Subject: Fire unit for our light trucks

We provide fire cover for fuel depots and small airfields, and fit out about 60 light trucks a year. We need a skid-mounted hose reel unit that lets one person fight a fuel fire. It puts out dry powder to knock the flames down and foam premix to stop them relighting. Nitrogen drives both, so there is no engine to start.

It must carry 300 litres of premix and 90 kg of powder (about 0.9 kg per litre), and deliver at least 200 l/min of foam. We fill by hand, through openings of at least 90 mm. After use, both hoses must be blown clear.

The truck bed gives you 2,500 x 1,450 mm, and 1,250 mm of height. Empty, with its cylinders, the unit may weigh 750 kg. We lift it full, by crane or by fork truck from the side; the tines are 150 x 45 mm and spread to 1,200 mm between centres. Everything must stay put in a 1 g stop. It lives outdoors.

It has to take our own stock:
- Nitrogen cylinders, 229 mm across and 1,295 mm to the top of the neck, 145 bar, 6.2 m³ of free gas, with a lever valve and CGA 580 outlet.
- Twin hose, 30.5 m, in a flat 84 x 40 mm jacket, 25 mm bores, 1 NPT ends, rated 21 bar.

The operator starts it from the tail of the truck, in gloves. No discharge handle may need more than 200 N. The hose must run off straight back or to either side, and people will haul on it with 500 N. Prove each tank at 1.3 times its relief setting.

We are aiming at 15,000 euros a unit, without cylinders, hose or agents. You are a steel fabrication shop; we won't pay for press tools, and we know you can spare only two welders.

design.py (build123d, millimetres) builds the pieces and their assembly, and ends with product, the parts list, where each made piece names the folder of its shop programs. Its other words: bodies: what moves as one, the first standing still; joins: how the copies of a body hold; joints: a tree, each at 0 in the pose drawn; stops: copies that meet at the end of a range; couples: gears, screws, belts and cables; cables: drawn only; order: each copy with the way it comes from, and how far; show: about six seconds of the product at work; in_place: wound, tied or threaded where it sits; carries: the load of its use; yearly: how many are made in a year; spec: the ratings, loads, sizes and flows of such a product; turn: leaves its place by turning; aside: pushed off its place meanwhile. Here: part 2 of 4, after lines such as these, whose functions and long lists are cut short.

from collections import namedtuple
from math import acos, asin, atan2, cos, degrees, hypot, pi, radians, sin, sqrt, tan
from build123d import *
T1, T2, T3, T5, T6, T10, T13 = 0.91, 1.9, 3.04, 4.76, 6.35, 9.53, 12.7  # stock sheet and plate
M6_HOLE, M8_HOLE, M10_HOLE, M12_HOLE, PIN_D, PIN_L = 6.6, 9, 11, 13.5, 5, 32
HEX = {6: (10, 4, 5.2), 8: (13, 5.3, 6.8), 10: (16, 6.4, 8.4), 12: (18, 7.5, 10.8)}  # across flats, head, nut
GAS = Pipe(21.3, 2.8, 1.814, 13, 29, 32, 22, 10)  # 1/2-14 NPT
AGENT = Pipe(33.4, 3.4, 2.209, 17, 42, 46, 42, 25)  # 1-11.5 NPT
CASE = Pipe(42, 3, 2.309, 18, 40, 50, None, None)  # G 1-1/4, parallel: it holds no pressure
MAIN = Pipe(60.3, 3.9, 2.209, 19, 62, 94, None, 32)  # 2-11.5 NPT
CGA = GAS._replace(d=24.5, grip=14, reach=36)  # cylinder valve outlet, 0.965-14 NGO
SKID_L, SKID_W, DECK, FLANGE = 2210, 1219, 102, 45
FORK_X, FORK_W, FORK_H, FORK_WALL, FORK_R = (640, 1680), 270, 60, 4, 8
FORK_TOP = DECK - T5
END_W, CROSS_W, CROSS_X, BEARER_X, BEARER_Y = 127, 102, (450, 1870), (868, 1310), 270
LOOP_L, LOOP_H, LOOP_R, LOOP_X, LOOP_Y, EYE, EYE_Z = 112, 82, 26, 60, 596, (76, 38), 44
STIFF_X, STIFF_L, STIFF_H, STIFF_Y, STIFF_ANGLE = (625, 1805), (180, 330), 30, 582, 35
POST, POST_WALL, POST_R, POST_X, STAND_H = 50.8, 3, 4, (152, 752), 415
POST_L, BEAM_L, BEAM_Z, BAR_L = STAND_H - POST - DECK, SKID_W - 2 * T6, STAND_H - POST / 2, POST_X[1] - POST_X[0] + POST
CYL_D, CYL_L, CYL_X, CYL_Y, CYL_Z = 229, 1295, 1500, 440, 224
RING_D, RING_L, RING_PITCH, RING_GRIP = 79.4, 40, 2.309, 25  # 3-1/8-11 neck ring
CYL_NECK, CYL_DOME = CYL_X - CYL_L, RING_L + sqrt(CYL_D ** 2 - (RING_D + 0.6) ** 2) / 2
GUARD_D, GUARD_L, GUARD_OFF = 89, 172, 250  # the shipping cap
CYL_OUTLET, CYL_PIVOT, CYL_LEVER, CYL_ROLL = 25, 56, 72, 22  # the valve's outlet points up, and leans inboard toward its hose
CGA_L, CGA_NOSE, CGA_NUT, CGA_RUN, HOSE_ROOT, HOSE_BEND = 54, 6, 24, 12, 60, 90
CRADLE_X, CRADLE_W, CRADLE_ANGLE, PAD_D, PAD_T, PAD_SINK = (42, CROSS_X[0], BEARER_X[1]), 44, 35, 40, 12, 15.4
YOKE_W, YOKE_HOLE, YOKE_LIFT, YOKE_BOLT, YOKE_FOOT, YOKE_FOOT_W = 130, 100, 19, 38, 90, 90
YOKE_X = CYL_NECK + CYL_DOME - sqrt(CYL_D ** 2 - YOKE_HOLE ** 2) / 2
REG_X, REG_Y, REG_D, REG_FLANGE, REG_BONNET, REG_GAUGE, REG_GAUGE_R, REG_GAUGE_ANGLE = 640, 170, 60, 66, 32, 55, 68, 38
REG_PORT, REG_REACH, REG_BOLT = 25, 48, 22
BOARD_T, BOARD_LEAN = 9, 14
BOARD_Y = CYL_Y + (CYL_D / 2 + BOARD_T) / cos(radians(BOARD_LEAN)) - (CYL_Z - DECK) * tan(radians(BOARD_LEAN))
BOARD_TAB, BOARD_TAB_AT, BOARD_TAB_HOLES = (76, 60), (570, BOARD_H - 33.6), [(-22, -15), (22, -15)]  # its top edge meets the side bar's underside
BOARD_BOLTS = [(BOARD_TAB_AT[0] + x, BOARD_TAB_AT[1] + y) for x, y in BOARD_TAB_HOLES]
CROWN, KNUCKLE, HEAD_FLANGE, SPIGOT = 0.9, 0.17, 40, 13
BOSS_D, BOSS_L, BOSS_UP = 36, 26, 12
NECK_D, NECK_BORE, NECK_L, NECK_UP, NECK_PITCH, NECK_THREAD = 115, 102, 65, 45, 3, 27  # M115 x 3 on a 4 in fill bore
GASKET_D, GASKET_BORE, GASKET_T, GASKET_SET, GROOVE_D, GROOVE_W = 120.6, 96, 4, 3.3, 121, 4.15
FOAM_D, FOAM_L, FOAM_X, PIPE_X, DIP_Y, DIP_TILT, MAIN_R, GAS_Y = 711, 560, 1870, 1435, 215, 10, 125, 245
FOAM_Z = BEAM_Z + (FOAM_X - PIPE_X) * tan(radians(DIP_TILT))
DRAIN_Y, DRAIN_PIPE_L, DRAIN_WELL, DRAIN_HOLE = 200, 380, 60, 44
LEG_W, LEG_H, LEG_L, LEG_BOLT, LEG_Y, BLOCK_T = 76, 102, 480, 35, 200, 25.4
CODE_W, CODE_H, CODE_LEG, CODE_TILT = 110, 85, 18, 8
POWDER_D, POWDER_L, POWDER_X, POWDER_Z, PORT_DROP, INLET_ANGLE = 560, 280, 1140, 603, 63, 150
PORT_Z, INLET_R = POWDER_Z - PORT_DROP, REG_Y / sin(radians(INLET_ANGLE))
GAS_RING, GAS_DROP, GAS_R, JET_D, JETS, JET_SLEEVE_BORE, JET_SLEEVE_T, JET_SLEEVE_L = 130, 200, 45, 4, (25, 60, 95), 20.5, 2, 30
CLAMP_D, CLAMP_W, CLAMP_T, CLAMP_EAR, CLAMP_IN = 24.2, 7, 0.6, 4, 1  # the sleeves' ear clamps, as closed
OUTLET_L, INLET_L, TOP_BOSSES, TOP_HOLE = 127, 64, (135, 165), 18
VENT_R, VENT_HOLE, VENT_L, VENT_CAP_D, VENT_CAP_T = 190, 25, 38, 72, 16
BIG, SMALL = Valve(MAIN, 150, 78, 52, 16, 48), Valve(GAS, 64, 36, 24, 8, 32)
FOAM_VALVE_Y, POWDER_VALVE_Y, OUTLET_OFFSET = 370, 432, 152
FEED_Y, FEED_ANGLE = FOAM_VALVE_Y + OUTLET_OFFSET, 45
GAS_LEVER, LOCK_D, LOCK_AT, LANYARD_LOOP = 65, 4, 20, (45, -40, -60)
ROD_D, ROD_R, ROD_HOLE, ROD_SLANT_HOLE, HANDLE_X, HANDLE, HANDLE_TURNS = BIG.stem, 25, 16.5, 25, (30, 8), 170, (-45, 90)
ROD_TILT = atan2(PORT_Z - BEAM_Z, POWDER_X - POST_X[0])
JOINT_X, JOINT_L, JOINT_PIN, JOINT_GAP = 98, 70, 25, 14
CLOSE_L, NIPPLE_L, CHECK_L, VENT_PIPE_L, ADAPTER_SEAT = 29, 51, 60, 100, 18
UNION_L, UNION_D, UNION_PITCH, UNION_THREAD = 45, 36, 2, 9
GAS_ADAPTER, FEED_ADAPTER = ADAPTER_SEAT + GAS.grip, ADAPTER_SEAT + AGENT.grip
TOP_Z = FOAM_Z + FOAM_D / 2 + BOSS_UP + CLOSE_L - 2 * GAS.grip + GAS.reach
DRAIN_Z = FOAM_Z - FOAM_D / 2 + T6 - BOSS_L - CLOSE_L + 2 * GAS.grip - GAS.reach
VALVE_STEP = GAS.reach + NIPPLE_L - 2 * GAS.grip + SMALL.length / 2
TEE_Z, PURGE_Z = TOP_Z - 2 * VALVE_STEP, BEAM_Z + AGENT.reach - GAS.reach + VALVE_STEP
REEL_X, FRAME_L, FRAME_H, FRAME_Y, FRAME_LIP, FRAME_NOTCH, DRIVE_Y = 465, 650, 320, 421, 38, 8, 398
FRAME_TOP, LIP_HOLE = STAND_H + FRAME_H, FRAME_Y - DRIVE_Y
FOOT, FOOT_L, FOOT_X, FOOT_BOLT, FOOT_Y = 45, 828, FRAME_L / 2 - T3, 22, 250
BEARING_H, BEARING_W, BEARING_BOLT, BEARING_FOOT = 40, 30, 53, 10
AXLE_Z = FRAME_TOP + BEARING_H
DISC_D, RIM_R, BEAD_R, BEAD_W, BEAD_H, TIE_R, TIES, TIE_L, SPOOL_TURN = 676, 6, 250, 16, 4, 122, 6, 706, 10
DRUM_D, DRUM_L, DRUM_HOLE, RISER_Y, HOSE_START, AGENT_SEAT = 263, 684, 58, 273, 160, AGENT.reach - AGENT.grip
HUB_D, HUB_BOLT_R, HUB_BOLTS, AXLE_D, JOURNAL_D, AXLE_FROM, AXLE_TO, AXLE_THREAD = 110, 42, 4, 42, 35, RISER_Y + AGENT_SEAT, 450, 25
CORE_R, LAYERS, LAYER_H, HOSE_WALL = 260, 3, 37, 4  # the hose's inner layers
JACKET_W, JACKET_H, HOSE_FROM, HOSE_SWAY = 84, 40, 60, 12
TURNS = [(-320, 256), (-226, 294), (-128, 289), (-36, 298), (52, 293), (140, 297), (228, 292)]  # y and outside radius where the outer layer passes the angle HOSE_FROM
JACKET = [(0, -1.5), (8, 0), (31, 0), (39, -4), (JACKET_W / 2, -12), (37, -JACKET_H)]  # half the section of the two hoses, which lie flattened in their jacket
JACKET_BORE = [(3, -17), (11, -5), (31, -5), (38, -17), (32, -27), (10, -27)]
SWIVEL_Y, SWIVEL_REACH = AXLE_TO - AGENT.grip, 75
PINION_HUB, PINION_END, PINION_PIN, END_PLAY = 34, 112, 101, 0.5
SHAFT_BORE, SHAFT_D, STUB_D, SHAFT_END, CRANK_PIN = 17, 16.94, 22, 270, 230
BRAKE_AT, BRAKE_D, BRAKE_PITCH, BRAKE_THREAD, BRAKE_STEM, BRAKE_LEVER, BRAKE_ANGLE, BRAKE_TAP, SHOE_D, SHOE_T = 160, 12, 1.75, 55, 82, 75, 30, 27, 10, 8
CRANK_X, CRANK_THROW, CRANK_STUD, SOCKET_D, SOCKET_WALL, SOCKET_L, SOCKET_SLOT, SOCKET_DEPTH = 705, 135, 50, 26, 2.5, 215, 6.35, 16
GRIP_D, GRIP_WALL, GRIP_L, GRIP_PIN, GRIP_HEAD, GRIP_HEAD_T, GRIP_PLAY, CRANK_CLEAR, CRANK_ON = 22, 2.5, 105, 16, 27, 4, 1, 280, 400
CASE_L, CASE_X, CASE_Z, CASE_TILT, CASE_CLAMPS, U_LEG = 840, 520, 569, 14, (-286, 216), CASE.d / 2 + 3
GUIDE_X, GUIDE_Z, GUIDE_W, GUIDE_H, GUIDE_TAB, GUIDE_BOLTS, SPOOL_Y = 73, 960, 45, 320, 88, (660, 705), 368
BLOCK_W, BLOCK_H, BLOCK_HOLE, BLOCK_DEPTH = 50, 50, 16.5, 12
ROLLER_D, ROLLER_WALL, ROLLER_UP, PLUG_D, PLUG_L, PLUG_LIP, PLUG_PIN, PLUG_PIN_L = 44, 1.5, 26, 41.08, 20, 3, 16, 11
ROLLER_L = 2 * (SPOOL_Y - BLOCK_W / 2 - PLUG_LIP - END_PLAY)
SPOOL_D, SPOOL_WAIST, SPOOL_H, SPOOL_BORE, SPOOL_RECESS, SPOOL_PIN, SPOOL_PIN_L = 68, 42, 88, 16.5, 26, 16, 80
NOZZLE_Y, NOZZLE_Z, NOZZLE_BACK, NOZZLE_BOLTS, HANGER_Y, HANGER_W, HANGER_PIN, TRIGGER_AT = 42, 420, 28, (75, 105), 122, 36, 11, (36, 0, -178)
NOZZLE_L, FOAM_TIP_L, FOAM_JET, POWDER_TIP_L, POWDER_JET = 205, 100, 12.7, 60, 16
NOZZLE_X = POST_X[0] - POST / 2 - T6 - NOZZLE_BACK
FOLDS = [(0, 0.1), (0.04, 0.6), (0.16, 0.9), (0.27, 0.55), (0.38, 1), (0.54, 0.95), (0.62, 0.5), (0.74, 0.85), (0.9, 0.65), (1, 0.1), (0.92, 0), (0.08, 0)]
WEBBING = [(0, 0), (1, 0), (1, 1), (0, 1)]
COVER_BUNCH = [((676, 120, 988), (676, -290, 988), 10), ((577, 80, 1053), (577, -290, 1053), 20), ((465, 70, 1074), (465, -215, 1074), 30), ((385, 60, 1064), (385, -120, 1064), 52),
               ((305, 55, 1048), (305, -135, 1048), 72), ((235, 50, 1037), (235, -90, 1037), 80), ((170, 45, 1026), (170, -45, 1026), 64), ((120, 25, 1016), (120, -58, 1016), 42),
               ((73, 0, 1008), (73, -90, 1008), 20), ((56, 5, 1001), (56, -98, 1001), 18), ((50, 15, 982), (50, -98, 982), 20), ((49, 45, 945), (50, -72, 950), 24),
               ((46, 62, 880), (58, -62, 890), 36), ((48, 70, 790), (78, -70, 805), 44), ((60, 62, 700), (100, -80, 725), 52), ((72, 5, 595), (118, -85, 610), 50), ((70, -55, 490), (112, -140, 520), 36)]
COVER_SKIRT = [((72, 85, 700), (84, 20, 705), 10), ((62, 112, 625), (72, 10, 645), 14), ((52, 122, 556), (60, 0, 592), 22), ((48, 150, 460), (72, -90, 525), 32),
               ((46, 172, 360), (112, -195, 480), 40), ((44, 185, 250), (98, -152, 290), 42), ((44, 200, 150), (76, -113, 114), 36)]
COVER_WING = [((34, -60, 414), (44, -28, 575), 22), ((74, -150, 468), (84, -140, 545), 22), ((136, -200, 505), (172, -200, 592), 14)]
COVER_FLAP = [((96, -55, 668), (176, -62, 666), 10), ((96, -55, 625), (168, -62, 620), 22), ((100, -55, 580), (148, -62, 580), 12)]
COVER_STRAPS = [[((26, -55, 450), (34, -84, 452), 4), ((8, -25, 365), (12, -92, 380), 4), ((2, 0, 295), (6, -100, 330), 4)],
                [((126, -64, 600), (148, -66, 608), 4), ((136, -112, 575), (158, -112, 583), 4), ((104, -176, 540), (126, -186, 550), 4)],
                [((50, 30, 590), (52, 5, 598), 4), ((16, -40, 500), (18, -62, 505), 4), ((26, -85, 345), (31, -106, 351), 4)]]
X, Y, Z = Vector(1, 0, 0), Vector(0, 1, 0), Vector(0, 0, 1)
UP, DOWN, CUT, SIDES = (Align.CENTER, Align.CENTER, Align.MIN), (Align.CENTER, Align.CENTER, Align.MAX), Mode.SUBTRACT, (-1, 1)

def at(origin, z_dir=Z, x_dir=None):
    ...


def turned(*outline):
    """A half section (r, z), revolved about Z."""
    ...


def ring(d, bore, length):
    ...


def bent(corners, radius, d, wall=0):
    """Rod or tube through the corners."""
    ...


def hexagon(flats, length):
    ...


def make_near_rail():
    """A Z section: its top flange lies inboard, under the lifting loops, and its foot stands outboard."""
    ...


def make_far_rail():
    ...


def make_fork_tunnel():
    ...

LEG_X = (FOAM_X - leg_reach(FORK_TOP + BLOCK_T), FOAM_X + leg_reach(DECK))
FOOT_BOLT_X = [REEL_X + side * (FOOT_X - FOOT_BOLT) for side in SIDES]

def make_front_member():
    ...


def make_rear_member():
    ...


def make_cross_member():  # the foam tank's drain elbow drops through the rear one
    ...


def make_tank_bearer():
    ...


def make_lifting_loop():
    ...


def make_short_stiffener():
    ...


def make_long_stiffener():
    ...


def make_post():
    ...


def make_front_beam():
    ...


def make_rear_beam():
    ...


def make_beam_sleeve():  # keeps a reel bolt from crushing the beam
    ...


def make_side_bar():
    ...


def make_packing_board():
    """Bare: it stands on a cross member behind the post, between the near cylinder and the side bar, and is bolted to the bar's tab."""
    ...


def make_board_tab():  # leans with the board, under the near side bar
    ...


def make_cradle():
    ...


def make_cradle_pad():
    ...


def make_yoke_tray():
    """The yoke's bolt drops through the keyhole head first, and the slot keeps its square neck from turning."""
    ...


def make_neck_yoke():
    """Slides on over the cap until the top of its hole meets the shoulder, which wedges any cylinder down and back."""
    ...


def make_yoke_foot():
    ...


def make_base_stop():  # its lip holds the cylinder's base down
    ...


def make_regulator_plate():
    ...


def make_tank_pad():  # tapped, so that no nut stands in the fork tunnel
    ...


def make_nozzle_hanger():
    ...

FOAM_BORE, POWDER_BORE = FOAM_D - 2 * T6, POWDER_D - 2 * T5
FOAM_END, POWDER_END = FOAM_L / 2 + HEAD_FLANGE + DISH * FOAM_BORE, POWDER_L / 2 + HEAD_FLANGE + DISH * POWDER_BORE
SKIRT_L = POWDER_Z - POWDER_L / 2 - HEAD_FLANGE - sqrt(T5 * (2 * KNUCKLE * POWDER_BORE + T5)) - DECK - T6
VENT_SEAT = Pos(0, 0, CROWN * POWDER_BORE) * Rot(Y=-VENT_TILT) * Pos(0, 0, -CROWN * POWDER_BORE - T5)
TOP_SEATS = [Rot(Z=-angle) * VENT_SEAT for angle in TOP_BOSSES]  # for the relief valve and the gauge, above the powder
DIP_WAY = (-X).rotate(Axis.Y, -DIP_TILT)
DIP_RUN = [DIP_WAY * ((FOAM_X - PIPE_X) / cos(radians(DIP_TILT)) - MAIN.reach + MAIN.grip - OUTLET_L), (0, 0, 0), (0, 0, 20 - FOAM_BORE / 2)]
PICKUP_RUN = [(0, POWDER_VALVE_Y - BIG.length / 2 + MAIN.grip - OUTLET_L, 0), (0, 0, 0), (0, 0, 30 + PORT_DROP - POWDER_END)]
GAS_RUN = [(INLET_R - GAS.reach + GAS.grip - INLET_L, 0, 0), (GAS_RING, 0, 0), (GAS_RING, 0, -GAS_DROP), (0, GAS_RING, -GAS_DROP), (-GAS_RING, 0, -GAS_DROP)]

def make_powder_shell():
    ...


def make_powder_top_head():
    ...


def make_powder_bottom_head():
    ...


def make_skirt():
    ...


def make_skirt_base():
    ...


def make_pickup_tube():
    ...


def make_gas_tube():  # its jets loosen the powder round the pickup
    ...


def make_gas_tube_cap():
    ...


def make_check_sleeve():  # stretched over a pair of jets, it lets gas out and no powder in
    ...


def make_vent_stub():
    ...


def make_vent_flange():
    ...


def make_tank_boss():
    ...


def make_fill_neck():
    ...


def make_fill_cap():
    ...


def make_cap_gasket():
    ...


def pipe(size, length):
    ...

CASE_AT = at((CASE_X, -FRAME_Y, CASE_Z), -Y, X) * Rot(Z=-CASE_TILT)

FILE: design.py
def make_roller_block():
    with BuildPart() as block:
        Box(GUIDE_W, BLOCK_W, BLOCK_H, align=UP)
        Hole(6)
        with Locations(at((0, BLOCK_W / 2, ROLLER_UP), Y)):
            Hole(BLOCK_HOLE / 2, BLOCK_DEPTH)
    return block.part


def make_guide_roller():
    return ring(ROLLER_D, ROLLER_D - 2 * ROLLER_WALL, ROLLER_L)

PLUG_LINE = [(PLUG_PIN / 2 - 1, PLUG_LIP + PLUG_PIN_L), (PLUG_PIN / 2, PLUG_LIP + PLUG_PIN_L - 1), (PLUG_PIN / 2, PLUG_LIP), (ROLLER_D / 2, PLUG_LIP),
             (ROLLER_D / 2, 0), (PLUG_D / 2, 0), (PLUG_D / 2, 3 - PLUG_L), (PLUG_D / 2 - 1, -PLUG_L)]


def make_roller_plug():
    return turned((0, PLUG_LIP + PLUG_PIN_L), *PLUG_LINE, (0, -PLUG_L))


def spool_line():
    """The spool's flank from the top down: a rounded head, the waist and the foot."""
    rim = SPOOL_D / 2
    with BuildLine() as flank:
        RadiusArc((rim - 8, SPOOL_H), (rim, SPOOL_H - 8), 8)
        Line((rim, SPOOL_H - 8), (rim, SPOOL_H - 13))
        ThreePointArc((rim, SPOOL_H - 13), (SPOOL_WAIST / 2, SPOOL_H / 2 - 3), (rim, 7))
        Line((rim, 7), (rim, 0))
    return flank.wire()


def make_guide_spool():
    with BuildPart() as spool:
        with BuildSketch(Plane.XZ):
            with BuildLine():
                add(spool_line())
                Polyline((SPOOL_D / 2, 0), (0, 0), (0, SPOOL_H), (SPOOL_D / 2 - 8, SPOOL_H))
            make_face()
        revolve(axis=Axis.Z)
        with Locations((0, 0, SPOOL_H)):
            CounterBoreHole(SPOOL_BORE / 2, SPOOL_RECESS / 2, SPOOL_H - SPOOL_PIN_L + END_PLAY)
    return spool.part


# ---- Bought fasteners

def make_bolt(d, length):
    with BuildPart() as bolt:
        add(hexagon(*HEX[d][:2]))
        Cylinder(d / 2, length, align=DOWN)
    return bolt.part


def make_nut(d):
    with BuildPart() as nut:
        add(hexagon(*HEX[d][::2]))
        Hole(d / 2)
    return nut.part


def make_lock_nut():
    with BuildPart() as nut:
        add([make_nut(12), ring(16.9, 12, 14.4)])
    return nut.part


def make_yoke_bolt():
    """z = 0 is the top of its round head."""
    with BuildPart() as bolt:
        Cylinder(13.5, 6, align=DOWN)
        fillet(bolt.edges().group_by(Axis.Z)[0], 5)
        Box(12.5, 12.5, 6, align=UP)
        Cylinder(6, 40, align=UP)
    return bolt.part


def make_dome_nut():
    with BuildPart() as nut:
        Cylinder(7.6, 20, align=UP)
        fillet(nut.edges().group_by(Axis.Z)[-1], 7)
        add(hexagon(16, 8))
        Cylinder(5, 12, align=UP, mode=CUT)
    return nut.part


def make_wing_nut():
    with BuildPart() as nut:
        Cone(8, 6.4, 10.4, align=UP)
        with BuildSketch(Plane.XZ):
            Polygon((6, 4), (20, 14), (20, 18), (14, 21), (6, 10), align=None)
            mirror(about=Plane.YZ)
        extrude(amount=1.6, both=True)
        Hole(4)
    return nut.part


def make_tie_rod():
    with BuildPart() as rod:
        Cylinder(5, TIE_L, align=DOWN)
    return rod.part


def make_spring_pin():
    with BuildPart() as pin:
        Cylinder(PIN_D / 2, PIN_L)
    return pin.part


def make_rivet():
    with BuildPart() as rivet:
        Cylinder(1.5, 4, align=DOWN)
        with Locations(Plane.XY, at((0, 0, -4), -Z)):
            Cylinder(2.6, 1.8, align=UP)
        fillet([rivet.edges().sort_by(Axis.Z)[k] for k in (0, -1)], 1.7)
    return rivet.part


def make_grease_nipple():
    with BuildPart() as nipple:
        add([hexagon(7, 3), turned((0, -5), (3, -5), (3, 3), (2.2, 6), (3.25, 8), (2, 10), (0, 10))])
        Hole(1)
    return nipple.part


def make_pad_screw():
    return turned((0, 0), (6.7, 0), (3, -3.7), (3, -16), (0, -16))


def make_shoulder_screw():
    with BuildPart() as screw:
        add(turned((0, -18), (6, -18), (6, 0), (SPOOL_PIN / 2, 0), (SPOOL_PIN / 2, SPOOL_PIN_L), (12, SPOOL_PIN_L), (12, SPOOL_PIN_L + 11), (0, SPOOL_PIN_L + 11)))
        with Locations((0, 0, SPOOL_PIN_L + 5)):
            add(hexagon(8, 6), mode=CUT)
    return screw.part


def make_u_bolt():
    with BuildPart() as bolt:
        with BuildSketch(), Locations((0, U_LEG)):
            Circle(3)
        revolve(axis=Axis.X, revolution_arc=180)
        with Locations([(0, side * U_LEG) for side in SIDES]):
            Cylinder(3, 38, align=DOWN)
    return bolt.part


def make_sleeve_clamp():  # holds one end of a check sleeve while the gas lifts the other
    with BuildPart() as clamp:
        Cylinder(CLAMP_D / 2 + CLAMP_T, CLAMP_W, align=UP)
        with Locations((0, CLAMP_D / 2)):
            Box(2 * CLAMP_EAR, 2 * CLAMP_EAR, CLAMP_W, align=UP)
        Hole(CLAMP_D / 2)
    return clamp.part


def make_ring_pin():  # its spring ball is left out
    with BuildPart() as pin:
        add(turned((0, -14), (3, -14), (3, 0), (3.6, 0), (3.6, 8), (0, 8)))
        with Locations(at((0, 0, 17), X)):
            Torus(13, 1.2)
    return pin.part


def make_pull_pin():
    with BuildPart() as pin:
        Cylinder(LOCK_D / 2, 18)
        with Locations((0, 0, 3)):
            Cylinder(LOCK_D, 6, align=UP)
        with Locations(at((0, 0, 20), X)):
            Torus(13, 1.2)
    return pin.part


# ---- Bought fittings, valves and hoses. A port is (size, mouth, the way it faces, male)

def female(size, way, reach=None, origin=(0, 0, 0)):
    return size, way * (size.reach if reach is None else reach) + origin, way, False


def male(size, way, reach=0, origin=(0, 0, 0)):
    return size, way * reach + origin, way, True


REDUCER_L = OUTLET_OFFSET - BIG.length / 2 - AGENT.reach
COLLAR, HOSE_SEAT, FERRULE = 18, 22, 52

PORTS = {
    "Gas elbow": [female(GAS, Z), female(GAS, X)],
    "Gas tee": [female(GAS, Z), female(GAS, -Z), female(GAS, X)],
    "Union": [female(GAS, Z, UNION_L / 2)],
    "Union tail": [female(GAS, -Z, UNION_L / 2)],
    "Drum elbow": [female(AGENT, Z), female(AGENT, X)],
    "Street elbow": [female(MAIN, X), male(MAIN, Z, FOAM_VALVE_Y - BIG.length / 2 - DIP_Y)],
    "Outlet elbow": [female(AGENT, Z), female(AGENT, X), female(GAS, Y, AGENT.reach)],
    "Reducer": [male(MAIN, -Z), male(AGENT, Z, REDUCER_L)],
    "Discharge valve": [female(MAIN, side * Z, BIG.length / 2) for side in SIDES],
    "Gas valve": [female(GAS, side * Z, SMALL.length / 2) for side in SIDES],
    "Check valve": [male(GAS, -Z), female(GAS, Z, CHECK_L)],
    "Relief valve": [male(GAS, -Z)],
    "Plug": [male(GAS, -Z)],
    "Tank gauge": [male(GAS, -Z)],
    "Drain cap": [female(GAS, -Z, 0)],
    "Tube cap": [female(CASE, -Z, CASE.grip)],
    "Gas coupling": [male(GAS, -Z)],
    "Gas adapter": [male(GAS, -Z)],
    "Gas adapter nut": [female(GAS, Z, GAS_ADAPTER)],
    "Feed coupling": [male(AGENT, -Z)],
    "Feed adapter": [male(AGENT, -Z)],
    "Feed adapter nut": [female(AGENT, Z, FEED_ADAPTER)],
    "Regulator": [female(GAS, side * X, REG_REACH, Z * REG_PORT) for side in SIDES],
    "Nitrogen cylinder": [female(CGA, X, origin=Z * CYL_OUTLET)],
    "Swivel nut": [female(AGENT, -Z, 0)],
    "Swivel elbow": [female(AGENT, X, SWIVEL_REACH, Z * (FEED_Y - SWIVEL_Y))],
    "Twin hose": [male(AGENT, X, -AGENT.reach - FEED_ADAPTER, (0, HOSE_START, side * RISER_Y)) for side in SIDES],
    "Nozzle": [female(AGENT, Z, 0), male(AGENT, -Z, NOZZLE_L)],
    "Foam tip": [female(AGENT, Z, 0)],
    "Powder tip": [female(AGENT, Z, 0)],
}


def ported(body, name):
    """The body with its threaded spigots and sockets."""
    with BuildPart() as piece:
        add(body)
        for size, mouth, way, is_male in PORTS[name]:
            with Locations(at(mouth, way)):
                if is_male:
                    add(pipe(size, size.grip))
                else:
                    Cylinder(size.d / 2, size.grip + 3, align=DOWN, mode=CUT)
    return piece.part

def make_fitting(name):
    """A banded elbow or tee."""
    largest = PORTS[name][0][0]
    with BuildPart() as body:
        Sphere(largest.band / 2 - 1.5)
        for size, mouth, way, _ in PORTS[name]:
            with Locations(at(mouth, way)):
                Cylinder(size.band / 2, size.grip / 2, align=DOWN)
                Cylinder(size.band / 2 - 2.5, mouth.length, align=DOWN)
        Sphere(largest.d / 2 - largest.wall + 1, mode=CUT)
        for size, mouth, way, _ in PORTS[name]:
            with Locations(at(mouth, way)):
                Cylinder(size.d / 2 - size.wall, mouth.length, align=DOWN, mode=CUT)
    return ported(body.part, name)


def make_inline(name, flats, d, length, bore=0):
    """A straight fitting: a hexagon and a round body."""
    with BuildPart() as body:
        Cylinder(d / 2, length, align=UP)
        with Locations((0, 0, 3)):
            add(hexagon(flats, 12))
        if bore:
            Hole(bore / 2)
    return ported(body.part, name)


def make_tube_cap():
    with BuildPart() as cap:
        with Locations((0, 0, -CASE.grip)):
            Cylinder(CASE.band / 2, CASE.reach, align=UP)
        fillet(cap.edges().group_by(Axis.Z)[-1], 6)
    return ported(cap.part, "Tube cap")


def make_union():
    """Its flat face, at z = 0, meets the tail's."""
    with BuildPart() as half:
        add([hexagon(GAS.band - 2, UNION_L / 2), ring(UNION_D, GAS.d, UNION_THREAD + 1)])
        Hole(GAS.d / 2 - GAS.wall)
    return ported(half.part, "Union")


def make_union_tail():
    bore, shoulder = GAS.d / 2 - GAS.wall, UNION_D / 2 - 1.5
    return ported(turned((bore, 0), (shoulder, 0), (shoulder, -4), (14, -4), (14, -UNION_L / 2), (bore, -UNION_L / 2)), "Union tail")


def make_union_nut():
    with BuildPart() as nut:
        with Locations((0, 0, -8)):
            add(hexagon(41, UNION_THREAD + 8))
        with Locations((0, 0, UNION_THREAD)):
            CounterBoreHole(14.1, UNION_D / 2, UNION_THREAD + 4)
    return nut.part


def make_tank_gauge():
    with BuildPart() as gauge:
        add([hexagon(22, 14), turned((0, 14), (31.5, 14), (31.5, 42), (28.5, 42), (28.5, 40), (0, 40))])
    return ported(gauge.part, "Tank gauge")


def ferrule(size):
    with BuildPart() as piece:
        with Locations((0, 0, FERRULE)):
            Cylinder(size.hose / 2 + 3, FERRULE - COLLAR, align=DOWN)
            CounterBoreHole(size.bore / 2, size.hose / 2, FERRULE - HOSE_SEAT)
    return piece.part


def make_coupling(name):
    size = PORTS[name][0][0]
    with BuildPart() as coupling:
        add([make_inline(name, size.hose + 5, size.d, HOSE_SEAT, size.bore), ferrule(size)])
    return coupling.part


def make_cylinder_coupling():  # an elbow; its nut slides on the stem, and presses the nose into the valve's seat
    back = CGA_L - CGA_NOSE
    with BuildPart() as coupling:
        with Locations((0, 0, COLLAR)):
            Box(20, 20, COLLAR + 10, align=DOWN)
            Hole(GAS.bore / 2, COLLAR + 4)
        with Locations(at((0, 0, 0), X)):
            add(turned((0, 10), (6, 10), (6, back), (9, back), (9, back + 2), (6, CGA_L), (0, CGA_L)))
            Cylinder(3, CGA_L, align=UP, mode=CUT)
        add(ferrule(GAS))
    return coupling.part


def make_cylinder_nut():
    with BuildPart() as nut:
        add([hexagon(28, CGA_NUT - CGA_RUN - 1), ring(CGA.d, 12, CGA_NUT)])
        Hole(6.1)
    return nut.part


def make_adapter(name):
    """A hose's swivel: the coupling seats on the collar, so that only the nut turns."""
    size = PORTS[name][0][0]
    neck, collar = size.d / 2 - 2, size.d / 2 - 0.5
    with BuildPart() as body:
        add([hexagon(size.hose + 5, 10), turned((0, 0), (neck, 0), (neck, ADAPTER_SEAT - 3), (collar, ADAPTER_SEAT - 3), (collar, ADAPTER_SEAT), (0, ADAPTER_SEAT))])
        Hole(size.bore / 2)
    return ported(body.part, name)


def make_adapter_nut(name):
    size, mouth, _, _ = PORTS[name][0]
    with BuildPart() as nut:
        with Locations((0, 0, 11)):
            add(hexagon(size.hose + 5, mouth.Z - 11))
        Hole(size.d / 2 - 2)
    return ported(nut.part, name)


def hose_ends(run, step=0):
    return [at(end, Vector(near) - end) * Pos(0, 0, step) for end, near in ((run[0], run[1]), (run[-1], run[-2]))]


def make_hose(run, size, radius, step=0):
    first, last = (end.position for end in hose_ends(run, step + HOSE_SEAT))
    return bent([first, *run[1:-1], last], radius, size.hose, (size.hose - size.bore) / 2)


def hose_couplings(run, size):
    return hose_ends([Vector(corner) - run[0] for corner in run], ADAPTER_SEAT + size.grip)


def make_hose_assembly(name):
    """Bought with its couplings crimped on; its run goes from the mouth of one port to the other's."""
    run, size, radius = HOSES[name]
    with BuildPart() as hose:
        add(make_hose([Vector(corner) - run[0] for corner in run], size, radius, ADAPTER_SEAT + size.grip))
        with Locations(hose_couplings(run, size)):
            add(make_coupling("Gas coupling" if size is GAS else "Feed coupling"))
    return hose.part


def make_valve_body(name, valve):
    """Flow along Z, stem along X; the notch in the stem's boss stops the ball after a quarter turn."""
    with BuildPart() as body:
        Cylinder(valve.body / 2, valve.length - 2 * valve.pipe.grip)
        with Locations((0, 0, -valve.length / 2)):
            add(hexagon(valve.pipe.d + 8, valve.length))
        with Locations(at((0, 0, 0), X)):
            Cylinder(1.5 * valve.stem, valve.stop + 4, align=UP)
            Cylinder(valve.stem / 2 + 0.05, valve.stop, align=UP, mode=CUT)
        with Locations((valve.stop, -valve.stem * 0.8, -valve.stem * 0.8)):
            Box(4, valve.body, valve.body, align=Align.MIN, mode=CUT)
        if valve is SMALL:
            with BuildSketch(Plane.YZ.offset(valve.stop)), PolarLocations(LOCK_AT, 2, angular_range=180):  # the lugs that the lever is pinned to, shut or open
                SlotCenterPoint(((valve.stem + 2 - LOCK_AT) / 2, 0), (0, 0), 10)
                Circle(LOCK_D / 2 + 0.1, mode=CUT)
            extrude(amount=-3)
        Sphere(valve.ball / 2 + 0.05, mode=CUT)
        Hole(valve.pipe.bore / 2)
    return ported(body.part, name)


def make_valve_ball(valve, stem, lever):
    """Drawn open, with its lever or stop tab along the bore."""
    with BuildPart() as ball:
        Sphere(valve.ball / 2)
        with Locations(at((0, 0, 0), X)):
            Cylinder(valve.stem / 2, stem, align=UP)
        Hole(valve.pipe.bore / 2)
        with BuildSketch(Plane.YZ.offset(valve.stop + 0.2)):
            SlotCenterPoint((0, lever / 2), (0, 0), 1.6 * valve.stem - 0.1)
        extrude(amount=4)
        with Locations((JOINT_X - JOINT_PIN, 0, 0) if valve is BIG else at((0, 0, LOCK_AT), X)):
            Hole(PIN_D / 2 if valve is BIG else LOCK_D / 2 + 0.1)
    return ball.part


def make_universal_joint():  # its cross is drawn in one with the yokes
    with BuildPart() as joint:
        Cylinder(16, JOINT_L, rotation=(0, 90, 0))
        for side, turn in zip(SIDES, (0, 90)):
            with Locations([Rot(X=turn) * Pos(side * 2, across * 14, 0) for across in SIDES]):
                Box(18, 14, 18, mode=CUT)
            with Locations(at((side * (JOINT_GAP - 1), 0, 0), side * X)):
                Cylinder(ROD_D / 2 + 0.05, JOINT_L, align=UP, mode=CUT)
            with Locations((side * JOINT_PIN, 0, 0)):
                Hole(PIN_D / 2)
    return joint.part


def make_regulator():
    """Gas enters at -X, and leaves at +X. The diaphragm lies in the flange, and its spring under the bell of the bonnet."""
    rim, neck, back = REG_FLANGE / 2, REG_BONNET / 2, REG_PORT + 20
    with BuildPart() as body:
        with BuildSketch(Plane.XZ) as half:
            Polygon((0, 0), (REG_D / 2, 0), (REG_D / 2, back), (rim, back), (rim, back + 10), (rim - 5, back + 10), (neck, back + 22), (neck, back + 42), (0, back + 42), align=None)
            fillet(half.vertices().filter_by(lambda corner: abs(corner.X - neck) < 0.1), 6)
        revolve(axis=Axis.Z)
        with Locations((0, 0, REG_PORT)):
            Cylinder(GAS.band / 2, 2 * REG_REACH, rotation=(0, 90, 0))
            Cylinder(GAS.bore / 2, 2 * REG_REACH, rotation=(0, 90, 0), mode=CUT)
        with Locations(Rot(Z=REG_GAUGE_ANGLE) * at((REG_D / 2 - 4, 0, back + 4), X)):
            add(hexagon(10, REG_GAUGE_R - REG_D / 2))
        with PolarLocations(REG_GAUGE_R, 1, REG_GAUGE_ANGLE), Locations((0, 0, back + 22)):
            Cylinder(REG_GAUGE / 2, 24, align=DOWN)
            Cylinder(REG_GAUGE / 2 - 3, 2, align=DOWN, mode=CUT)  # the dial, in its bezel
        with Locations([(0, side * REG_BOLT) for side in SIDES]):
            Hole(4, 17)
    return ported(body.part, "Regulator")


def make_nitrogen_cylinder():
    """With its valve, whose poppet the lever's cam opens; z = 0 is the top of the neck."""
    with BuildPart() as cylinder:
        Cylinder(RING_D / 2, RING_L + 5, align=DOWN)
        for wall, mode in ((0, Mode.ADD), (6, CUT)):
            with BuildSketch(Plane.XZ) as half:
                with BuildLine():
                    dome = CenterArc((0, -CYL_DOME), CYL_D / 2 - wall, 0, 90)
                    Polyline(dome @ 1, (0, wall - CYL_L), (CYL_D / 2 - wall, wall - CYL_L), dome @ 0)
                make_face()
                fillet(half.vertices().group_by(Axis.Y)[0].sort_by(Axis.X)[-1], 25 - wall)
            revolve(axis=Axis.Z, mode=mode)
        Cylinder(18, CYL_OUTLET + 17, align=UP)
        Box(28, 20, CYL_PIVOT + 8, align=UP)
        with Locations((0, -24.5, CYL_OUTLET)):
            Cylinder(14, 20, align=UP)  # gauge, which reads with the valve shut
        with Locations(at((0, 0, CYL_OUTLET), X)):
            Cylinder(15, CGA.reach, align=UP)
            Cylinder(3, CGA.reach, align=UP, mode=CUT)
        with Locations((0, 0, CYL_OUTLET + 4)):
            Cylinder(4, CYL_DOME, align=DOWN, mode=CUT)
        with Locations(at((0, 0, CYL_PIVOT), Y, X)):
            Box(40, 20, 10.2, mode=CUT)
            Cylinder(3.05, 20, mode=CUT)
    return ported(cylinder.part, "Nitrogen cylinder")


def make_cylinder_lever():  # shut, it stands along the axis and fits under the cap
    with BuildPart() as lever:
        with BuildSketch(Plane.XZ):
            SlotCenterPoint((0, CYL_LEVER / 2), (0, 0), 16)
        extrude(amount=5, both=True)
        Cylinder(3, 20, rotation=(90, 0, 0))
    return lever.part


def make_valve_cap():
    with BuildPart() as cap:
        for d, mode in ((GUARD_D, Mode.ADD), (RING_D, CUT)):
            with BuildSketch(Plane.XZ) as half:
                Rectangle(d / 2, GUARD_L - (GUARD_D - d) / 2, align=Align.MIN)
                fillet(half.vertices().group_by(Axis.Y)[-1].sort_by(Axis.X)[-1], d / 2 - 4)
            revolve(axis=Axis.Z, mode=mode)
        with BuildSketch(Plane.XZ), Locations((0, 105)):
            SlotOverall(26, 14, rotation=90)
        extrude(amount=GUARD_D, both=True, mode=CUT)
    return cap.part


def make_bearing_insert(play=0):
    half = BEARING_W / 2
    return turned((JOURNAL_D / 2, -half), (23 + play, -half), (23 + play, -6 - play), (28 + play, -6 - play), (28 + play, 6 + play), (23 + play, 6 + play),
                  (23 + play, half + 8), (JOURNAL_D / 2, half + 8))


def make_pillow_block():
    with BuildPart() as block:
        Cylinder(BEARING_H - 3, BEARING_W)
        with Locations((0, BEARING_FOOT / 2 - BEARING_H)):
            Box(2 * BEARING_BOLT + 22, BEARING_FOOT, BEARING_W)
        Hole(JOURNAL_D / 2 + 1)
        add(make_bearing_insert(0.05), mode=CUT)
        with Locations([at((side * BEARING_BOLT, 0, 0), Y) for side in SIDES]):
            Hole(M10_HOLE / 2)
    return block.part


def swivel_spigot(play=0):
    return turned((0, 24), (17 + play, 24), (17 + play, 34 - play), (20 + play, 34 - play), (20 + play, 44 + play), (0, 44 + play))


def make_swivel_nut():
    with BuildPart() as nut:
        add([hexagon(AGENT.band, 24), swivel_spigot()])
        Hole(AGENT.bore / 2)
    return ported(nut.part, "Swivel nut")


def make_swivel_elbow():
    corner = FEED_Y - SWIVEL_Y
    with BuildPart() as elbow:
        add(bent([(0, 0, 25), (0, 0, corner), (SWIVEL_REACH, 0, corner)], 32, AGENT.band, (AGENT.band - AGENT.bore) / 2))
        with Locations((0, 0, 25)):
            add(ring(56, AGENT.d, 28))
        add(swivel_spigot(0.05), mode=CUT)
    return ported(elbow.part, "Swivel elbow")


def hose_sections(turn, outline):
    """The first turn climbs out of the layer below, against the near disc; all wander, as they were wound by hand."""
    (y0, r0), (y1, r1) = TURNS[turn:turn + 2]
    for angle in range(0, 361, 24):
        y = max(y0 + (y1 - y0) * angle / 360 + HOSE_SWAY * (1 - cos(radians(angle))), (JACKET_W - DRUM_L) / 2 + HOSE_WALL)
        radius, out = r1 + (r0 - r1) * (1 - angle / 360) ** 12, X.rotate(Axis.Z, HOSE_FROM + angle - SPOOL_TURN)
        with BuildSketch(Plane(out * radius - Z * y, x_dir=Z, z_dir=Z.cross(out))) as section:
            Polygon(*outline, align=None)
        yield section.sketch


def hose_turn(turn):
    with BuildPart() as band:
        loft(list(hose_sections(turn, [(-u, v) for u, v in JACKET[:0:-1]] + JACKET)))
        for side in SIDES:
            loft(list(hose_sections(turn, [(side * u, v) for u, v in JACKET_BORE])), mode=CUT)
    return band.part


def make_twin_hose():  # its section is drawn in facets, and each of the hidden layers as one sleeve
    with BuildPart() as coil:
        with BuildSketch(Plane.XZ):
            with Locations((DRUM_D / 2, 0)):
                Rectangle(CORE_R - DRUM_D / 2, DRUM_L - 2 * HOSE_WALL, align=(Align.MIN, Align.CENTER))
            with Locations([(DRUM_D / 2 + HOSE_WALL + k * LAYER_H, 0) for k in range(LAYERS)]):
                Rectangle(LAYER_H - HOSE_WALL, DRUM_L - 4 * HOSE_WALL, align=(Align.MIN, Align.CENTER), mode=CUT)
        revolve(axis=Axis.Z)
        with Locations([mouth for _, mouth, _, _ in PORTS["Twin hose"]]):
            Box(2 * AGENT.reach + FEED_ADAPTER, 64, DRUM_HOLE, align=(Align.MIN, Align.CENTER, Align.CENTER), mode=CUT)
        with Locations([at(mouth, -way) for _, mouth, way, _ in PORTS["Twin hose"]]):
            add(pipe(AGENT, HOSE_SEAT))
        add([hose_turn(turn) for turn in range(len(TURNS) - 1)])
    return ported(coil.part, "Twin hose")


def draped(rows, outline):
    """Cloth that runs through the rows; each gives its two edges and its depth, to which the outline is stretched."""
    middles, sections = [(Vector(left) + right) / 2 for left, right, _ in rows], []
    for k, (left, right, depth) in enumerate(rows):
        span, way = Vector(right) - left, middles[min(k + 1, len(rows) - 1)] - middles[max(k - 1, 0)]
        with BuildSketch(Plane(left, x_dir=span, z_dir=span.cross(way.cross(span)))) as section:
            Polygon(*[(u * span.length, v * depth) for u, v in outline], align=None)
        sections.append(section.sketch)
    return [loft(sections[k:k + 3]) for k in range(0, len(rows) - 1, 2)]


def make_cover():  # its folds are drawn solid and in facets
    cloth = [length for rows in (COVER_BUNCH, COVER_SKIRT, COVER_WING, COVER_FLAP) for length in draped(rows, FOLDS)]
    straps = [length for rows in COVER_STRAPS for length in draped(rows, WEBBING)]
    with BuildPart() as cover:
        add(cloth + straps)
    return cover.part


def make_nozzle():
    with BuildPart() as nozzle:
        add(turned((0, 0), (25, 0), (25, -40), (21, -45), (21, -NOZZLE_L), (0, -NOZZLE_L)))
        with Locations((0, 0, -60)):
            Box(2 * NOZZLE_BACK, 30, 130, align=DOWN)
        with BuildSketch(Plane.YZ), Locations((0, -145)):
            SlotOverall(36, 26, rotation=90)
        extrude(amount=145)
        with Locations(at(TRIGGER_AT, Y, X)):
            Box(20, 18, 24)
            Box(22, 22, 12.4, mode=CUT)
            Hole(3.05)
        with Locations([at((NOZZLE_BACK, 0, -drop), X) for drop in NOZZLE_BOLTS]):
            Hole(4, 16)
        Hole(9.5)
    return ported(nozzle.part, "Nozzle")


def make_foam_tip():  # the jet draws air through four ports into the barrel
    with BuildPart() as tip:
        add(turned((FOAM_JET / 2, 0), (21, 0), (21, -22), (25, -26), (25, -FOAM_TIP_L), (22, -FOAM_TIP_L), (22, -30), (FOAM_JET / 2, -30)))
        with Locations([at((0, 0, -42), way) for way in (X, Y)]):
            Hole(9)
    return ported(tip.part, "Foam tip")


def make_powder_tip():
    return ported(turned((POWDER_JET / 2, 0), (21, 0), (21, -25), (14, -POWDER_TIP_L), (POWDER_JET / 2, -POWDER_TIP_L)), "Powder tip")


def make_trigger():
    with BuildPart() as trigger:
        with BuildSketch(Plane.XZ):
            SlotCenterPoint((48, -10), (0, 0), 12)
        extrude(amount=6, both=True)
        Cylinder(3, 24, rotation=(90, 0, 0))
    return trigger.part


# ---- Places

def across(x, y, z):
    """The near and the far place, each with Z pointing outboard and Y up."""
    return [at((x, side * y, z), side * Y, -side * X) for side in SIDES]


def along(frame, *steps):
    return [frame * Pos(0, 0, step) for step in steps]


def copies(piece, *places):
    return [place * piece for place in places]


FLIP, SHUT, SEAT = Rot(Y=180), Rot(X=-90), GAS.reach - GAS.grip
CRADLES = [Pos(x, side * CYL_Y, CYL_Z) for side in SIDES for x in CRADLE_X]
PADS = [cradle * Rot(X=side * CRADLE_ANGLE) * Pos(0, 0, -CYL_D / 2) for side in SIDES for cradle in CRADLES]
CYLINDERS = [at((CYL_NECK, side * CYL_Y, CYL_Z), -X, Z.rotate(Axis.X, side * CYL_ROLL)) for side in SIDES]
REGULATORS = [at((REG_X, side * REG_Y + REG_PORT, CYL_Z), -Y, X) for side in SIDES]
YOKES = [Pos(YOKE_X, side * CYL_Y, DECK + T13) for side in SIDES]
YOKE_BOLTS = [yoke * Pos(-YOKE_BOLT, 0, 0) for yoke in YOKES]

TANK_BOLTS = [Pos(x, side * y, DECK) for x, y in ((BEARER_X[0], BEARER_Y), (BEARER_X[1], BEARER_Y), (LEG_X[1] + LEG_BOLT, LEG_Y)) for side in SIDES]
TANK_PADS = [Pos(LEG_X[0] - LEG_BOLT, side * LEG_Y, FORK_TOP) for side in SIDES]
BOARD_AT = Pos(0, -BOARD_Y, DECK) * Rot(X=90 + BOARD_LEAN)
BOARD_HOLES = [BOARD_AT * Pos(*bolt, 0) for bolt in BOARD_BOLTS]

FOAM, POWDER = at((FOAM_X, 0, FOAM_Z), -Y, Z), Pos(POWDER_X, 0, POWDER_Z)
HEADS = [FOAM * Rot(X=180) * Pos(0, 0, -FOAM_END), FOAM * Pos(0, 0, -FOAM_END), POWDER * Pos(0, 0, -POWDER_END), POWDER * Rot(X=180) * Pos(0, 0, -POWDER_END)]
DRAIN = at((FOAM_X, DRAIN_Y, DRAIN_Z), Z, Y)
BOSSES = [*[head * FLIP * Pos(0, 0, T6 + BOSS_UP) for head in HEADS[:3]], Pos(FOAM_X, -GAS_Y, FOAM_Z + FOAM_D / 2 + BOSS_UP),
          DRAIN * Pos(0, 0, SEAT + CLOSE_L - GAS.grip) * FLIP, *[HEADS[3] * seat * FLIP * Pos(0, 0, BOSS_L) for seat in TOP_SEATS]]

NECKS = [Pos(FOAM_X, 0, FOAM_Z + FOAM_D / 2 + NECK_UP) * Rot(Z=-55), POWDER * Pos(0, 0, POWDER_END + T5 + NECK_UP) * Rot(Z=30)]
CODE = Pos(FOAM_X, CROWN * FOAM_BORE - FOAM_END, FOAM_Z) * Rot(X=90 - CODE_TILT) * Pos(0, 0, sqrt((CROWN * FOAM_BORE + T6) ** 2 - ((CODE_W - T3) / 2) ** 2))
VENT = Pos((HEADS[3] * VENT_SEAT).position - Z * 0.7)
DIP, PICKUP = Pos(FOAM_X, -DIP_Y, FOAM_Z), Pos(POWDER_X, 0, PORT_Z)
INLET = PICKUP * Rot(Z=INLET_ANGLE)
JET_END = INLET * hose_ends(GAS_RUN)[1] * FLIP

TOP_TEE, TOP_ELBOW, GAS_TEE = at((FOAM_X, -GAS_Y, TOP_Z), X, -Z), at((PIPE_X, -GAS_Y, TOP_Z), -Z, X), at((PIPE_X, -GAS_Y, TEE_Z), -Z, -Y)
INLET_ELBOW, BRANCH, PURGE_ELBOW = INLET * at((INLET_R, 0, 0), -Z, -X), at(GAS_TEE.position, -Y), at((PIPE_X, -FEED_Y, TEE_Z), -Z, Y)
UNION = BRANCH * Pos(0, 0, SEAT + NIPPLE_L - GAS.grip + UNION_L / 2)
VENT_ELBOW = at(VENT.position + Z * (VENT_L + VENT_CAP_T + CLOSE_L - GAS.grip + SEAT), Y, -Z)
VENT_VALVE = SEAT + VENT_PIPE_L - GAS.grip + SMALL.length / 2
VENT_TURN = at(VENT_ELBOW.position + Y * (VENT_VALVE + SMALL.length / 2 + CLOSE_L - GAS.grip + SEAT), -Y, -X)
GAS_VALVES = [at((PIPE_X, -GAS_Y, TOP_Z - VALVE_STEP), Z, -Y), at((PIPE_X, -FEED_Y, PURGE_Z), Z, -Y), at(VENT_ELBOW.position + Y * VENT_VALVE, -Y, Z)]
GAS_LEVERS = [GAS_VALVES[0], *[valve * SHUT for valve in GAS_VALVES[1:]]]
PULL_PINS = [lever * at((SMALL.stop + 1.2, 0, LOCK_AT), X, Z) for lever in GAS_LEVERS]
CHECKS = [fitting * Pos(0, 0, GAS.reach) for fitting in (GAS_TEE, INLET_ELBOW)]
VALVES = [at((PIPE_X, -FOAM_VALVE_Y, BEAM_Z), -Y, -X), at((POWDER_X, POWDER_VALVE_Y, PORT_Z), Y, (-cos(ROD_TILT), 0, -sin(ROD_TILT)))]
OUTLETS = [at((PIPE_X, -FEED_Y, BEAM_Z), Y, -X), at((POWDER_X, POWDER_VALVE_Y + OUTLET_OFFSET, PORT_Z), -X, -Y)]

SPOOL = at((REEL_X, 0, AXLE_Z), -Y, X) * Rot(Z=SPOOL_TURN)
HUBS, BEARINGS = [SPOOL, SPOOL * FLIP], across(REEL_X, DRIVE_Y, AXLE_Z)
DRUM_ELBOWS = [SPOOL * at((0, HOSE_START, -side * RISER_Y), -Y, -X) for side in SIDES]
SWIVELS = [at((REEL_X, side * SWIVEL_Y, AXLE_Z), side * Y, X.rotate(Axis.Y, FEED_ANGLE)) for side in SIDES]
DRIVE, BRACKET = at((REEL_X, -DRIVE_Y, AXLE_Z), X, Y), at((REEL_X - BRAKE_AT, -DRIVE_Y, AXLE_Z), -Y, X)
BRAKE = BRACKET * Pos(0, 0, SHAFT_D / 2)
CRANK, GUIDE, ROLLER = Pos(CRANK_X, -DRIVE_Y, FRAME_TOP), Pos(GUIDE_X, 0, GUIDE_Z), at((GUIDE_X, 0, GUIDE_Z + ROLLER_UP), -Y)
# A hand carries the crank from its stowage over the bearing: a quarter turn lines its socket up with the pinion shaft, and a push sends it home
STOWED, SWUNG = CRANK.position + (CRANK_THROW, 0, -SOCKET_L), DRIVE.position + X * (SOCKET_DEPTH - SOCKET_SLOT / 2 - CRANK_PIN - CRANK_ON)
CRANK_SWING = Pos((STOWED + SWUNG + Y.cross(STOWED - SWUNG)) / 2)
BLOCKS = [at((GUIDE_X, side * SPOOL_Y, GUIDE_Z), Z, -side * X) for side in SIDES]
FOOT_BOLTS = [Pos(x, side * FOOT_Y, STAND_H) for x in FOOT_BOLT_X for side in SIDES]
BEARING_BOLTS = [Pos(REEL_X + end * BEARING_BOLT, side * DRIVE_Y, FRAME_TOP) for side in SIDES for end in SIDES]
CASE_AXIS = CASE_AT * at((0, 0, T5 + CASE.d / 2), X)
HANGER, NOZZLES = Pos(POST_X[0] - POST / 2, HANGER_Y, BEAM_Z), [Pos(NOZZLE_X, HANGER_Y + side * NOZZLE_Y, NOZZLE_Z) for side in SIDES]

# Each hose has a swivel adapter at both ends. The powder hose is purged with the gas that is left above the powder
SWIVEL_MOUTHS = [(swivel * Pos(PORTS["Swivel elbow"][0][1])).position for swivel in SWIVELS]
FOAM_FEED = [SWIVEL_MOUTHS[0], (REEL_X + AXLE_Z - BEAM_Z, -FEED_Y, BEAM_Z), OUTLETS[0].position - X * AGENT.reach]
POWDER_FEED = [SWIVEL_MOUTHS[1], (REEL_X + AXLE_Z - PORT_Z, FEED_Y, PORT_Z), OUTLETS[1].position - X * 190, OUTLETS[1].position - X * AGENT.reach]
FOAM_GAS = [CHECKS[0].position - Z * CHECK_L, (PIPE_X, -GAS_Y, 475), (1290, -300, 345), (1080, -305, 290), (810, -REG_Y, CYL_Z), (REG_X + REG_REACH, -REG_Y, CYL_Z)]
POWDER_GAS = [(REG_X + REG_REACH, REG_Y, CYL_Z), (CHECKS[1].position.X, REG_Y, CYL_Z), CHECKS[1].position - Z * CHECK_L]
POWDER_PURGE = [VENT_TURN.position - X * GAS.reach, VENT_TURN.position - X * 300, (1000, 450, 900), OUTLETS[1].position + Z * 220, OUTLETS[1].position + Z * AGENT.reach]
HOSES = {"Foam feed hose": (FOAM_FEED, AGENT, 750), "Powder feed hose": (POWDER_FEED, AGENT, 250),
         "Foam gas hose": (FOAM_GAS, GAS, HOSE_BEND), "Powder gas hose": (POWDER_GAS, GAS, 70), "Purge hose": (POWDER_PURGE, GAS, HOSE_BEND)}
GAS_ADAPTERS = [*hose_ends(FOAM_GAS), *hose_ends(POWDER_GAS), *hose_ends(POWDER_PURGE)]
FEED_ADAPTERS = [*[elbow * at(X * AGENT.reach, X) for elbow in DRUM_ELBOWS], *hose_ends(FOAM_FEED), *hose_ends(POWDER_FEED)]
# The hose's two ends hang from the front of the reel, behind the cover; for a long run they are passed over the roller
TAIL_RUN = [(body, Vector(REEL_X, TURNS[-1][0] + aside, AXLE_Z) + X.rotate(Axis.Y, -angle) * (TURNS[-1][1] - AGENT.hose / 2), Z.rotate(Axis.Y, -angle))
            for body, angle, aside in (("reel", HOSE_FROM, 0), ("frame", 165, 38))]

SUPPLIES = [at((REG_X - REG_REACH, side * REG_Y, CYL_Z), -side * Y.rotate(Axis.X, side * CYL_ROLL), X) for side in SIDES]
HOSE_SPAN = REG_X - REG_REACH - HOSE_ROOT - CYL_NECK + CYL_OUTLET
HOSE_LIFT = (CYL_Y - REG_Y) * sin(radians(CYL_ROLL)) - (CGA.reach - CGA.grip - 3) - CGA_L
HOSE_SWING, HOSE_CORNER = degrees(atan2(HOSE_LIFT, HOSE_SPAN)), -X * (HOSE_ROOT + hypot(HOSE_SPAN, HOSE_LIFT))
CYLINDER_LINE = [HOSE_CORNER - Z * (CYL_Y - REG_Y) * cos(radians(CYL_ROLL)), HOSE_CORNER, Vector()]
FREE_ENDS = [supply * Pos(CYLINDER_LINE[0]) * Rot(Z=-side * (90 + HOSE_SWING)) for side, supply in zip(SIDES, SUPPLIES)]
CYLINDER_NUTS = [end * at(X * (CGA_L - CGA_NOSE - CGA_RUN - CGA_NUT), X) for end in FREE_ENDS]

if __name__ == "__main__":
    assembly = Compound(children=[
        Pos(SKID_L / 2, -SKID_W / 2, 0) * make_near_rail(),  # Near rail-1
        Pos(SKID_L / 2, SKID_W / 2, 0) * make_far_rail(),  # Far rail-1
        *copies(make_fork_tunnel(), *[Pos(x, 0, FORK_TOP - FORK_H / 2) for x in FORK_X]),  # Fork tunnel
        at((END_W / 2, 0, DECK), -Z, Y) * make_front_member(),  # Front member-1
        at((SKID_L - END_W / 2, 0, DECK), -Z, Y) * make_rear_member(),  # Rear member-1
        *copies(make_cross_member(), *[at((x, 0, DECK), -Z, Y) for x in CROSS_X]),  # Cross member
        *copies(make_tank_bearer(), *[at((x, 0, DECK), -Z, Y) for x in BEARER_X]),  # Tank bearer
        *copies(make_lifting_loop(), *across(LOOP_X, LOOP_Y - T13 / 2, DECK), *across(SKID_L - LOOP_X, LOOP_Y - T13 / 2, DECK)),  # Lifting loop
        *copies(make_short_stiffener(), *across(STIFF_X[0], STIFF_Y, DECK)),  # Short stiffener
        *copies(make_long_stiffener(), *across(STIFF_X[1], STIFF_Y, DECK)),  # Long stiffener
        *copies(make_post(), *[Pos(x, side * (SKID_W - POST) / 2, DECK + POST_L / 2) * Rot(X=90) for x in POST_X for side in SIDES]),  # Post
        Pos(POST_X[0], 0, BEAM_Z) * make_front_beam(),  # Front beam-1
        Pos(POST_X[1], 0, BEAM_Z) * make_rear_beam(),  # Rear beam-1
        *copies(make_beam_sleeve(), *[place * FLIP for place in FOOT_BOLTS]),  # Beam sleeve
        *copies(make_side_bar(), *[Pos(sum(POST_X) / 2, side * (SKID_W - T6) / 2, BEAM_Z) for side in SIDES]),  # Side bar
        *copies(make_cradle(), *CRADLES),  # Cradle
        *copies(make_cradle_pad(), *PADS),  # Cradle pad
        *copies(make_pad_screw(), *[pad * Pos(0, 0, -1) for pad in PADS]),  # Pad screw
        *copies(make_yoke_tray(), *[Pos(END_W, side * CYL_Y, DECK) for side in SIDES]),  # Yoke tray
        *copies(make_neck_yoke(), *YOKES),  # Neck yoke
        *copies(make_yoke_foot(), *[yoke * Pos(3 - YOKE_FOOT / 2, 0, -T13) for yoke in YOKES]),  # Yoke foot
        *copies(make_base_stop(), *[Pos(CYL_X, side * CYL_Y, FORK_TOP) for side in SIDES]),  # Base stop
        *copies(make_regulator_plate(), *[place * Pos(0, -2 * REG_BOLT, -T6) for place in REGULATORS]),  # Regulator plate
        *copies(make_tank_pad(), *TANK_PADS),  # Tank pad
        HANGER * Pos(0, 0, -T6 / 2) * make_nozzle_hanger(),  # Nozzle hanger-1

        POWDER * make_powder_shell(),  # Powder shell-1
        HEADS[2] * make_powder_bottom_head(),  # Powder bottom head-1
        HEADS[3] * make_powder_top_head(),  # Powder top head-1
        Pos(POWDER_X, 0, DECK + T6 + SKIRT_L / 2) * make_skirt(),  # Skirt-1
        Pos(POWDER_X, 0, DECK) * make_skirt_base(),  # Skirt base-1
        PICKUP * make_pickup_tube(),  # Pickup tube-1
        *copies(pipe(MAIN, OUTLET_L), DIP * at(DIP_RUN[0], DIP_WAY), PICKUP * at(PICKUP_RUN[0], Y)),  # Outlet nipple
        INLET * make_gas_tube(),  # Gas tube-1
        INLET * at(GAS_RUN[0], X) * pipe(GAS, INLET_L),  # Inlet nipple-1
        JET_END * make_gas_tube_cap(),  # Gas tube cap-1
        *copies(make_check_sleeve(), *along(JET_END, *[-far - JET_SLEEVE_L / 2 for far in JETS])),  # Check sleeve
        *copies(make_sleeve_clamp(), *along(JET_END, *[CLAMP_IN - far - JET_SLEEVE_L / 2 for far in JETS])),  # Sleeve clamp
        VENT * make_vent_stub(),  # Vent stub-1
        VENT * Pos(0, 0, VENT_L) * make_vent_flange(),  # Vent flange-1
        *copies(make_tank_boss(), *[mouth * Pos(0, 0, -BOSS_L) for mouth in BOSSES]),  # Tank boss
        *copies(make_inline("Plug", 22, GAS.d, 15), BOSSES[0], BOSSES[2]),  # Plug
        *copies(make_tank_gauge(), BOSSES[1], BOSSES[5]),  # Tank gauge
        *copies(make_fill_neck(), *[neck * Pos(0, 0, -NECK_L) for neck in NECKS]),  # Fill neck
        *copies(make_cap_gasket(), *[neck * Pos(0, 0, GASKET_SET - GASKET_T) for neck in NECKS]),  # Cap gasket
        *copies(make_fill_cap(), *[neck * Pos(0, 0, GASKET_SET) for neck in NECKS]),  # Fill cap

        BOARD_AT * make_packing_board(),  # Packing board-1
        BOARD_AT * Pos(*BOARD_TAB_AT, 0) * make_board_tab(),  # Board tab-1
        *copies(make_bolt(8, 25), *[hole * FLIP * Pos(0, 0, BOARD_T + 1.6) for hole in BOARD_HOLES]),  # Board bolt
        *copies(ring(16, 8.4, 1.6), *[hole * FLIP * Pos(0, 0, BOARD_T) for hole in BOARD_HOLES]),  # Board washer
        *copies(make_nut(8), *[hole * Pos(0, 0, T3) for hole in BOARD_HOLES]),  # Board nut
        *copies(make_nitrogen_cylinder(), *CYLINDERS),  # Nitrogen cylinder
        *copies(make_cylinder_lever(), *[place * Pos(0, 0, CYL_PIVOT) for place in CYLINDERS]),  # Cylinder lever
